Workshops that repair marine drives and reverse gears need a replacement single-row tapered roller bearing for 30 mm shafts. The propeller pushes harder along the shaft than across it, so the bearing must carry a large thrust in one direction together with a radial load. A second bearing, facing the other way, takes the opposite thrust and sets the preload.

The fitter presses the inner ring on the shaft and the outer ring into the housing separately, often in a cramped engine space. With the outer ring off, everything else must stay together in the hand, whichever way up it is held. Existing shafts, housings and covers stay as they are, so the outside sizes are fixed. The bearing runs in gear oil supplied by the drive.

| Item | Target or limit |
|---|---|
| Shaft | 30 mm, k6 or m6; shoulder fillet up to R1.5 |
| Housing | 72 mm, J7 to N7; shoulder fillet up to R1.5 |
| Width, set up | 20.75 mm, +0.2/0; nothing beyond either back face |
| Ring widths | Inner 19 mm, outer 14 mm |
| Tolerances, back corners | ISO 492 normal class; ISO 582, 1.5 to 2.3 mm |
| Running load | 4 kN radial with 6 kN thrust, at 1,500 rpm |
| Life under that load | At least 8,000 h, L10 to ISO 281 |
| Shock at rest | 45 kN equivalent radial load, to ISO 76 |
| Top speed | 3,000 rpm |
| Oil temperature | Up to 100 °C |
| Handling | Holds together with the outer ring off |
| Volume | 100,000 a year |
| Works cost | At most €5 |

**Design reasoning**

Heights are measured from the back face of the inner ring (the cone). The outer ring is the cup.

**Thrust sets the angle**

1. **Load cases.** Thrust is 1.5 times the radial load, so life depends mostly on how well the bearing takes thrust. The 45 kN shock sizes the rollers and the rib that guides them.

2. **A steep cup, 28.8° to the axis.** ISO 355 has a steep series for this envelope, with a cup raceway 51.8 mm across at the back face. Its thrust factor is 0.4/tan 28.8° = 0.73, so the equivalent load is 0.4 × 4 + 0.73 × 6 = 6.0 kN. At 14° the factor is 1.6 and the load 11.2 kN. The same rollers would then last about 1,800 h, far short of 8,000 h.

3. **One apex for all rolling surfaces.** The cup raceway, the cone raceway at 20.4° and the rollers all run to a point on the axis at 67.9 mm. Surface speeds then agree along each contact line, and the rollers roll on both raceways without scrubbing at 3,000 rpm.

**Filling a fixed ring of space**

4. **Sixteen rollers, 9.1 mm in mean diameter and 13 mm long.** Rounded ends leave 10.85 mm bearing.
   - Static rating: 44 × (1 − 0.155) × 16 × 10.85 × 9.09 × cos 28.8° = 51 kN.
   - Dynamic rating: 1.1 × 88 × (10.85 × cos 28.8°)^(7/9) × 16^(3/4) × 9.09^(29/27) = 48 kN.
   - Life: (48/6.0)^(10/3) ≈ 1,030 million turns, or about 11,400 h at 1,500 rpm.

   Fourteen rollers of 10 mm would give the same dynamic rating, but, with the cup raceway set by ISO 355, take about 0.9 mm from the cone's wall. The cone is already only 4.0 mm thick beneath its small undercut.

5. **A cage, not a full ring of rollers.** Seventeen bare rollers would fit and add 6% to the static rating. Neighbours would rub against each other, though, and nothing would hold them once the cup is off. Seventeen rollers in a cage would leave its bars about 0.9 mm wide at their narrowest, on the inside, well below the sheet's thickness. Sixteen leave about 1.5 mm.

**Stopping the rollers from squeezing out**

6. **A large rib on the cone.** The raceways diverge by 8.4° and push each roller toward its large end. Under the 45 kN shock the worst roller carries 5 × 45/(16 × cos 28.8°) = 16 kN, and presses on the rib with 16 × sin 8.4° = 2.3 kN. At the full 51 kN rating the roller carries 18 kN.

7. **A sphere on a cone.** The roller's large end has a radius of 55 mm, 0.80 of its distance from the apex. It touches the rib's sloping face midway between undercut and lip, with a wedge for oil around the contact.

8. **A round root.** An R1 undercut leaves the rib 3.8 mm thick. If the load spreads over one roller pitch, bending gives 2,340 × 1.6/(9.6 × 3.8²/6) ≈ 160 MPa before the notch effect. The rib is 54 mm across to make room for both undercut and running face.

9. **Crowned rollers on straight raceways.** The middle 4.6 mm of the flank is straight. Toward each end it falls away by 0.03 mm on R170 arcs, to unload the track edges. One crown on the roller relieves both tracks, so the raceways stay plain cones.

**Keeping it together in the fitter's hand**

10. **Windows narrower than the rollers.** The cage wall lies outside the roller axes. At its narrowest, each window is about 0.7 mm narrower than the roller, which therefore can't fall outward. The bars' edges lean in at 20° and meet the flank tangentially.

11. **A small rib behind them.** It stands 1.5 mm above the raceway. With all play taken up, a roller is estimated to lift 0.85 mm, so it stays behind the rib. In service, 0.3 mm separates them. The rib is 1.3 mm higher radially than the raceway's foot, so the cage must be open when the cone goes in and closed afterwards.

12. **A way in for oil.** The cage's inward flange leaves about 1.6 mm around the small rib. The taper pumps oil from there to the large end.

**Materials and processes for €5**

13. **Rings and rollers: 100Cr6, hardened to about 60 HRC.** These sections harden through in oil, without the long furnace time of a carburising steel. Tempering must be well above 100 °C so that the sizes stay stable in hot oil.

14. **Rings: forged, annealed, turned from both sides, hardened and ground.** Forging saves bar stock. The groove between the cone's ribs can't be forged and is turned. Lathe tools fed from the side can't reach behind the large rib's lip, so a ball mill cuts the undercut while the ring is soft. The cone's faces are ground first; then bore, raceway and large rib are ground in one holding, so that they run true together. Corners stay unground. Both back corners are drawn at R2.2, near the upper limit, because face grinding shortens them.

15. **Rollers: cold-headed from wire, tumbled, hardened and ground.** At 1.6 million a year, heading wastes almost no steel. Only the taper and the large end are ground; the small end runs clear and stays as headed.

16. **Cage: 1.5 mm DC01 sheet, drawn.** A cage machined from solid would cost more in metal and cutting time, and this one carries no bearing load. Soft sheet can also be opened and closed. An indexing die cuts the windows in opposite pairs, in eight strokes, and coining finishes their edges.

**Bought parts**

There are none. Wire, strip and ring forgings come in as material. Shaft, housing, shims and oil belong to the drive.

**Order of assembly**

1. Demagnetise and wash the pieces; sort rollers into size groups.
2. Lay the open cage small end down.
3. Put in 16 rollers of one group from inside.
4. Lower the cone until its small rib has passed the rollers.
5. Close the cage in a die and check that every roller turns.
6. Seat the cup, turn it under light thrust and gauge the width.
7. Oil and pack.

**Check against the brief**

| Target | Verdict |
|---|---|
| Shaft and housing sizes, ISO 492 | Sizes met: 30 mm, 0/−0.012; 72 mm, 0/−0.016. Both are drawn at their upper limits; grinding should aim mid-tolerance. Running accuracy is to be measured |
| Width 20.75 mm, +0.2/0 | Met: drawn at the lower limit; aim for the middle |
| Nothing beyond the back faces | Not yet shown for every cage: drawn 0.35 mm inside, about 0.1 mm with its play taken up. A height tolerance that fits within this 0.1 mm is still to be set |
| Ring widths | Met: 19 and 14 mm |
| Back corners, R1.5 fillets | R2.2 drawn; estimated at 1.67 mm after grinding, to be measured |
| Running load, 8,000 h | Met by calculation: about 11,400 h. Preload adds to the thrust; 8,000 h allows about 6.9 kN in all |
| 45 kN shock | Met by rating: 51 kN. The track's peak is still too high, at about 4.2 GPa against 4 GPa, so the rollers' crown must change first. Track pressure and rib root to be tested |
| 3,000 rpm | To be tested, with rib temperature |
| 100 °C oil | To be tested for growth of the rings |
| Holds together | To be tested by handling; estimated lift 0.85 mm, behind a rib of 1.5 mm |
| 100,000 a year | Processes chosen for it; line rates to be tested |
| €5 | Not costed: metal, machine time and scrap are to be added up before release. Through-hardening steel, headed rollers, a sheet cage and unground corners serve it |

Weak spots:

- Crowning concentrates load in the track. At the full static rating the peak is estimated at 4.5 GPa, above the 4 GPa behind ISO 76, so slight denting is possible. At 45 kN it is still about 4.5 × √(45/51) = 4.2 GPa. This stays open: the flank's straight middle must be longer or its R170 arcs flatter, and the pressure at middle and edges worked out again.
- The notch at the large rib's root may raise its stress to about 400 MPa at that rating.
- Eight window strokes are slower than a single stroke with a punch for every window, and milling the undercut adds an operation that a face-grooving tool might save.
- Raceways are ground but not honed, which may cost some life and quietness.

design.py (build123d, millimetres) builds the pieces and their assembly, and ends with product, the parts list, where each made piece names the folder of its shop programs. Its other words: bodies: what moves as one, the first standing still; joints: a tree, each at 0 in the pose drawn; after: joints that move first; loose: taken away before the rest moves; couples: gears, screws, belts and cables; order: each copy with the way it comes from, and how far; show: about six seconds of the product at work; set: formed after fitting; beside: lies by the product; part_of: the larger machine; yearly: how many are made in a year; spec: the ratings, loads, sizes and flows of such a product; turn: leaves its place by turning; aside: pushed off its place meanwhile.

FILE: design.py
"""Steep-angle tapered roller bearing: the cone with its rollers and cage, and the cup lying beside it."""
from math import cos, radians, sin, tan

from build123d import *


# Standard sizes, ISO 355 7FB; by ISO 281 and ISO 76 it carries 48 kN running and 51 kN at rest
BORE = 30  # 0/-0.012, fits a k6 or m6 shaft
OUTSIDE = 72  # 0/-0.016, fits a J7 to N7 housing
WIDTH = 20.75  # +0.2/0, with the cup seated
CONE_WIDTH = 19
CUP_WIDTH = 14
CUP_SMALL_D = 51.8  # where the raceway meets the back face
CUP_ANGLE = 28.8
BACK_R = 2.2  # ISO 582 asks 1.5 to 2.3 on the ground rings, to clear fillets of R1.5 on shaft and housing
CORNER_R = 0.5
CHAMFER = 0.3

# Rollers
ROLLERS = 16
ROLLER_L = 13
TAPER = 4.2  # half the included angle
REACH = 68.4  # from the apex to the large end
LARGE_CORNER_R, SMALL_CORNER_R = 1.3, 0.7  # the flank ends where the cone's raceway does
STRAIGHT_FROM, STRAIGHT_TO = 4.6, 9.2  # the middle of the flank, from the large end
CROWN_R = 170  # on either side of it the flank falls away by 0.03, which unloads the edges of the tracks
END_R = 55  # sphere of the large end
RECESS_D, RECESS_DEPTH = 4, 0.5  # in the large end

# Cone
SMALL_FACE_D = 40.2
SMALL_RIB_D = 41.2  # the rib widens from the face to its lip, which leads the rollers in and then retains them
LARGE_RIB_D, LARGE_RIB_W = 54, 4.9
RIB_ANGLE = 21.8  # of the large rib's face, so that the rollers touch it midway between its undercut and its lip
RIB_GAP = 0.3  # between the rollers and the small rib
RELIEF_R = 0.5  # round undercut at the small rib
RACE_LOW = 5  # height at which the raceway ends, so that its wheel passes over the large rib
UNDERCUT_R, UNDERCUT_Z = 1, 4.8  # round undercut at the large rib, and the height of its centre

SHEET = 1.5
CAGE_LARGE_D, CAGE_SMALL_D = 65, 49.6
CAGE_RIM_Z, CAGE_TOP_Z = 3.3, 20.4
CAGE_ANGLE = 25.5
FLANGE = 3
BEND_R = 1  # inside
WINDOW_R = 0.3  # in the windows' corners
GUIDE_ANGLE, GUIDE_OUT = 20, 2  # the bars' edges are coined up to so far outside the rollers' axes
SIDE_PLAY, END_PLAY = 0.06, 0.15  # at each side and end of a roller; it lifts 0.85 at most, behind a small rib of 1.5

CUP_X = -71.5
FIRST_ROLLER = -6

# Both raceways and all rollers run to one apex on the axis.
APEX = WIDTH + CUP_SMALL_D / 2 / tan(radians(CUP_ANGLE))
ROLLER_ANGLE = CUP_ANGLE - TAPER
CONE_ANGLE = CUP_ANGLE - 2 * TAPER
CUP_LARGE_D = CUP_SMALL_D + 2 * CUP_WIDTH * tan(radians(CUP_ANGLE))


def ray(angle, along, out=0):
    """Radius and height of a point so far along a ray from the apex, and so far outside it."""
    return Vector(0, APEX) + Vector(out, -along).rotate(Axis.Z, angle)


def on_rib(point, angle, d):
    """The point at diameter d on a rib's face, which rises outward through the given point."""
    return Vector(d / 2, point.Y + (d / 2 - point.X) * tan(radians(angle)))


def corners(sketch, *points):
    return [sketch.vertices().sort_by_distance(Vector(point))[0] for point in points]


def roller_r(z):
    """Radius of a roller, z from its large end."""
    return (REACH - z) * tan(radians(TAPER))


def flank(z, stock=0):
    """The point on a roller's crowned flank, z from its large end."""
    beyond = max(STRAIGHT_FROM - z, 0, z - STRAIGHT_TO)
    return roller_r(z) - beyond**2 / (2 * CROWN_R) + stock, z


def window_half(z, out):
    """Half the width of a window, so far outside the roller's axis: its edges lean in over the roller."""
    return (roller_r(z) + SIDE_PLAY) / cos(radians(GUIDE_ANGLE)) - min(out, GUIDE_OUT) * tan(radians(GUIDE_ANGLE))


# The large rib is tangent to the rollers' spheres; the small rib is parallel to their flat ends.
RIB_TOUCH = ray(ROLLER_ANGLE, REACH - END_R) + Vector(0, -END_R).rotate(Axis.Z, RIB_ANGLE)
SMALL_FOOT = ray(CONE_ANGLE, (REACH - ROLLER_L - RIB_GAP) / cos(radians(TAPER)))
LARGE_LIP = Vector(RIB_TOUCH.X + (LARGE_RIB_W - RIB_TOUCH.Y) / tan(radians(RIB_ANGLE)), LARGE_RIB_W)
SMALL_LIP = on_rib(SMALL_FOOT, ROLLER_ANGLE, SMALL_RIB_D)
RACE_END = ray(CONE_ANGLE, (APEX - RACE_LOW) / cos(radians(CONE_ANGLE)))
UNDERCUT = Vector(RACE_END.X + UNDERCUT_R, UNDERCUT_Z)
RELIEF = SMALL_FOOT + Vector(0, -RELIEF_R).rotate(Axis.Z, ROLLER_ANGLE)
LARGE_END = ray(ROLLER_ANGLE, REACH)
WINDOW_ENDS = -END_PLAY, ROLLER_L + END_PLAY
PITCHES = [360 / ROLLERS * i for i in range(ROLLERS)]
SEAT = Pos(LARGE_END.X, 0, LARGE_END.Y) * Rot(0, -ROLLER_ANGLE, 0)  # of a roller


def cage_top(spread=0):
    """Height of the cage; it stands taller while its wall is spread by that angle."""
    return CAGE_RIM_Z + (CAGE_TOP_Z - CAGE_RIM_Z) * cos(radians(CAGE_ANGLE - spread)) / cos(radians(CAGE_ANGLE))


def cage_wall(z, depth=0, spread=0):
    """The point at height z on the cage's conical wall, depth under its outside; the wall is spread about its rim."""
    angle = radians(CAGE_ANGLE - spread)
    rim = CAGE_SMALL_D / 2 + (CAGE_TOP_Z - CAGE_RIM_Z) * tan(radians(CAGE_ANGLE))
    return rim - (z - CAGE_RIM_Z) * tan(angle) - depth / cos(angle), z


def make_cup():
    back, front = (OUTSIDE / 2, 0), (OUTSIDE / 2, CUP_WIDTH)
    small, large = (CUP_SMALL_D / 2, 0), (CUP_LARGE_D / 2, CUP_WIDTH)
    with BuildPart() as cup:
        with BuildSketch(Plane.XZ) as section:
            Polygon(small, back, front, large, align=None)
            fillet(corners(section, back), BACK_R)
            fillet(corners(section, front, small), CORNER_R)
            chamfer(corners(section, large), CHAMFER)
        revolve(axis=Axis.Z)
    return cup.part


def make_cone():
    bore_back, bore_front = (BORE / 2, 0), (BORE / 2, CONE_WIDTH)
    rib_back, rib_front = (LARGE_RIB_D / 2, 0), (SMALL_FACE_D / 2, CONE_WIDTH)
    with BuildPart() as cone:
        with BuildSketch(Plane.XZ) as section:
            Polygon(bore_back, rib_back, (LARGE_RIB_D / 2, LARGE_RIB_W), LARGE_LIP, on_rib(LARGE_LIP, RIB_ANGLE, 2 * UNDERCUT.X),
                    (RACE_END.X, UNDERCUT_Z), RACE_END, SMALL_FOOT, SMALL_LIP, rib_front, bore_front, align=None)
            fillet(corners(section, bore_back), BACK_R)
            fillet(corners(section, bore_front, rib_back, rib_front), CORNER_R)
            with Locations(UNDERCUT):
                Circle(UNDERCUT_R, mode=Mode.SUBTRACT)
            with Locations(RELIEF):
                Circle(RELIEF_R, mode=Mode.SUBTRACT)
        revolve(axis=Axis.Z)
    return cone.part


def make_roller(stock=0):
    """The large end is at z = 0. As headed, it has stock on that end and on the taper."""
    large, small = flank(-1, stock), flank(ROLLER_L, stock)
    floor = (RECESS_D / 2 - RECESS_DEPTH, RECESS_DEPTH)
    with BuildPart() as roller:
        with BuildSketch(Plane.XZ) as section:
            with BuildLine():
                middle = Line(flank(STRAIGHT_FROM, stock), flank(STRAIGHT_TO, stock))
                TangentArc(middle @ 1, small, tangent=middle % 1)
                Polyline(small, (0, ROLLER_L), (0, RECESS_DEPTH), floor, (RECESS_D / 2 + 1, -1), large)
                TangentArc(middle @ 0, large, tangent=-(middle % 0))
            make_face()
            with Locations((0, END_R)):
                Circle(END_R + stock, mode=Mode.INTERSECT)
            fillet(corners(section, large), LARGE_CORNER_R + stock)
            fillet(corners(section, small), SMALL_CORNER_R + stock)
        revolve(axis=Axis.Z)
    return roller.part


def cage_shell(spread=0):
    """The cage without its windows. Until it is closed, its wall is spread so that the rollers pass over the small rib."""
    top = cage_top(spread)
    knee, inner_knee = cage_wall(top, 0, spread), cage_wall(top - SHEET, SHEET, spread)
    hole = knee[0] - FLANGE
    with BuildPart() as shell:
        with BuildSketch(Plane.XZ) as section:
            Polygon(cage_wall(CAGE_RIM_Z, SHEET, spread), cage_wall(CAGE_RIM_Z, 0, spread), knee,
                    (hole, top), (hole, top - SHEET), inner_knee, align=None)
            fillet(corners(section, knee), BEND_R + SHEET)
            fillet(corners(section, inner_knee), BEND_R)
        revolve(axis=Axis.Z)
        Cylinder(CAGE_LARGE_D / 2, 3 * top, mode=Mode.INTERSECT)  # trimmed rim
    return shell.part


def make_cage():
    """Closed round the rollers; the windows' ends stand square to them."""
    with BuildPart() as window:
        for out in (0, GUIDE_OUT, GUIDE_OUT + SHEET):
            with BuildSketch(Plane.YZ.offset(out)) as outline:
                side = [(window_half(z, out), z) for z in WINDOW_ENDS]
                Polygon(*side, *[(-half, z) for half, z in reversed(side)], align=None)
                fillet(outline.vertices(), WINDOW_R)
        loft(ruled=True)
    with BuildPart() as cage:
        add(cage_shell())
        with PolarLocations(0, ROLLERS):
            add(SEAT * window.part, mode=Mode.SUBTRACT)
    return cage.part


SEATS = [Rot(0, 0, FIRST_ROLLER + pitch) * SEAT for pitch in PITCHES]

if __name__ == "__main__":
    roller = make_roller()
    assembly = Compound(children=[
        Location((0, 0, 0)) * make_cone(),  # Cone-1
        Rot(0, 0, FIRST_ROLLER) * make_cage(),  # Cage-1
        *[place * roller for place in SEATS],  # Roller
        Location((CUP_X, 0, 0)) * make_cup(),  # Cup-1
    ])

STEEL = "bearing steel 100Cr6"
NAMES = [f"Roller-{i + 1}" for i in range(ROLLERS)]
OUTWARD = [place.x_axis.direction for place in SEATS]  # square to each roller
SPIN = sin(radians(CONE_ANGLE)) / sin(radians(TAPER))  # turns of a roller while the cage goes once round the cone
STATIC_RATING = 51000  # N, radial
LIFT = 30
PUSHED = SMALL_RIB_D / 2 - SMALL_FOOT.X  # a roller gives way so far at most while the small rib passes
# In service the shaft turns the cone in the standing cup, and the cage follows at 0.42 of its speed.
ROLLING = {"drive": "spin Roller-1", "friction": True, "planet": True}

product = {
    "name": "Tapered roller bearing 30 x 72 x 20.75",
    "yearly": 100000,
    "part_of": "marine drive",
    "pieces": {
        "Cone": {"folder": "cone", "material": STEEL, "finish": "ground steel"},
        "Cup": {"folder": "cup", "material": STEEL, "finish": "ground steel"},
        "Roller": {"folder": "roller", "material": STEEL, "finish": "ground steel"},
        "Cage": {"folder": "cage", "material": "steel DC01", "finish": "oiled steel", "set": True},  # oiled with the finished bearing
    },
    "bodies": {"cone": ["Cone-1"], "cage": ["Cage-1"], "cup": ["Cup-1"], **{name.lower(): [name] for name in NAMES}},
    "joints": [
        {"name": "orbit", "type": "hinge", "on": "cone", "moves": "cage", "at": [0, 0, 0], "axis": [0, 0, 1]},
        *[{"name": f"spin {name}", "type": "hinge", "on": "cage", "moves": name.lower(), "at": place.position,
           "axis": place.z_axis.direction} for name, place in zip(NAMES, SEATS)],
        {"name": "fit", "type": "turn-slide", "on": "cone", "moves": "cup", "at": [CUP_X / 2, 0, WIDTH / 2], "axis": [0, 0, 1],
         "about": [0, 1, 0], "range": {"slide": [0, LIFT], "turn": [0, 180]}, "after": {"fit.slide": LIFT}, "loose": True},
    ],
    "couples": [  # the rollers roll on the cone and carry the cage round
        {"follows": "orbit", "ratio": 1 / SPIN, "between": ["Roller-1", "Cone-1"], **ROLLING},
        *[{"follows": f"spin {name}", "ratio": 1, "between": [name, "Cone-1"], **ROLLING} for name in NAMES[1:]],
    ],
    "order": [
        {"put": ["Cage-1"]},
        *[{"put": [name], "path": [-4.5 * out, [0, 0, -25]]} for name, out in zip(NAMES, OUTWARD)],
        {"put": ["Cone-1"], "from": [0, 0, -1], "travel": 25,
         "aside": {"Cage-1": [0, 0, END_PLAY], **{name: PUSHED * out for name, out in zip(NAMES, OUTWARD)}}},
        {"put": ["Cup-1"], "from": [0, 0, 1], "travel": LIFT},
    ],
    "show": [
        {"move": {"spin Roller-1": 180 * SPIN}, "seconds": 2.2},
        {"move": {"fit.slide": LIFT}, "seconds": 0.6},
        {"move": {"fit.turn": 180}, "seconds": 1},
        {"move": {"fit.slide": 0}, "seconds": 0.7},
        {"move": {"spin Roller-1": 360 * SPIN}, "seconds": 2, "steady": True},
    ],
    "beside": ["Cup-1"],
    "spec": {"grams": 400, "size": [None, OUTSIDE, None],
             # The static rating's share on the most loaded roller, which passes it straight to the raceway and none to the cage.
             "loads": [{"on": "Roller-1", "newtons": 5 * STATIC_RATING / ROLLERS / cos(radians(CUP_ANGLE)), "way": -OUTWARD[0]}]},
}
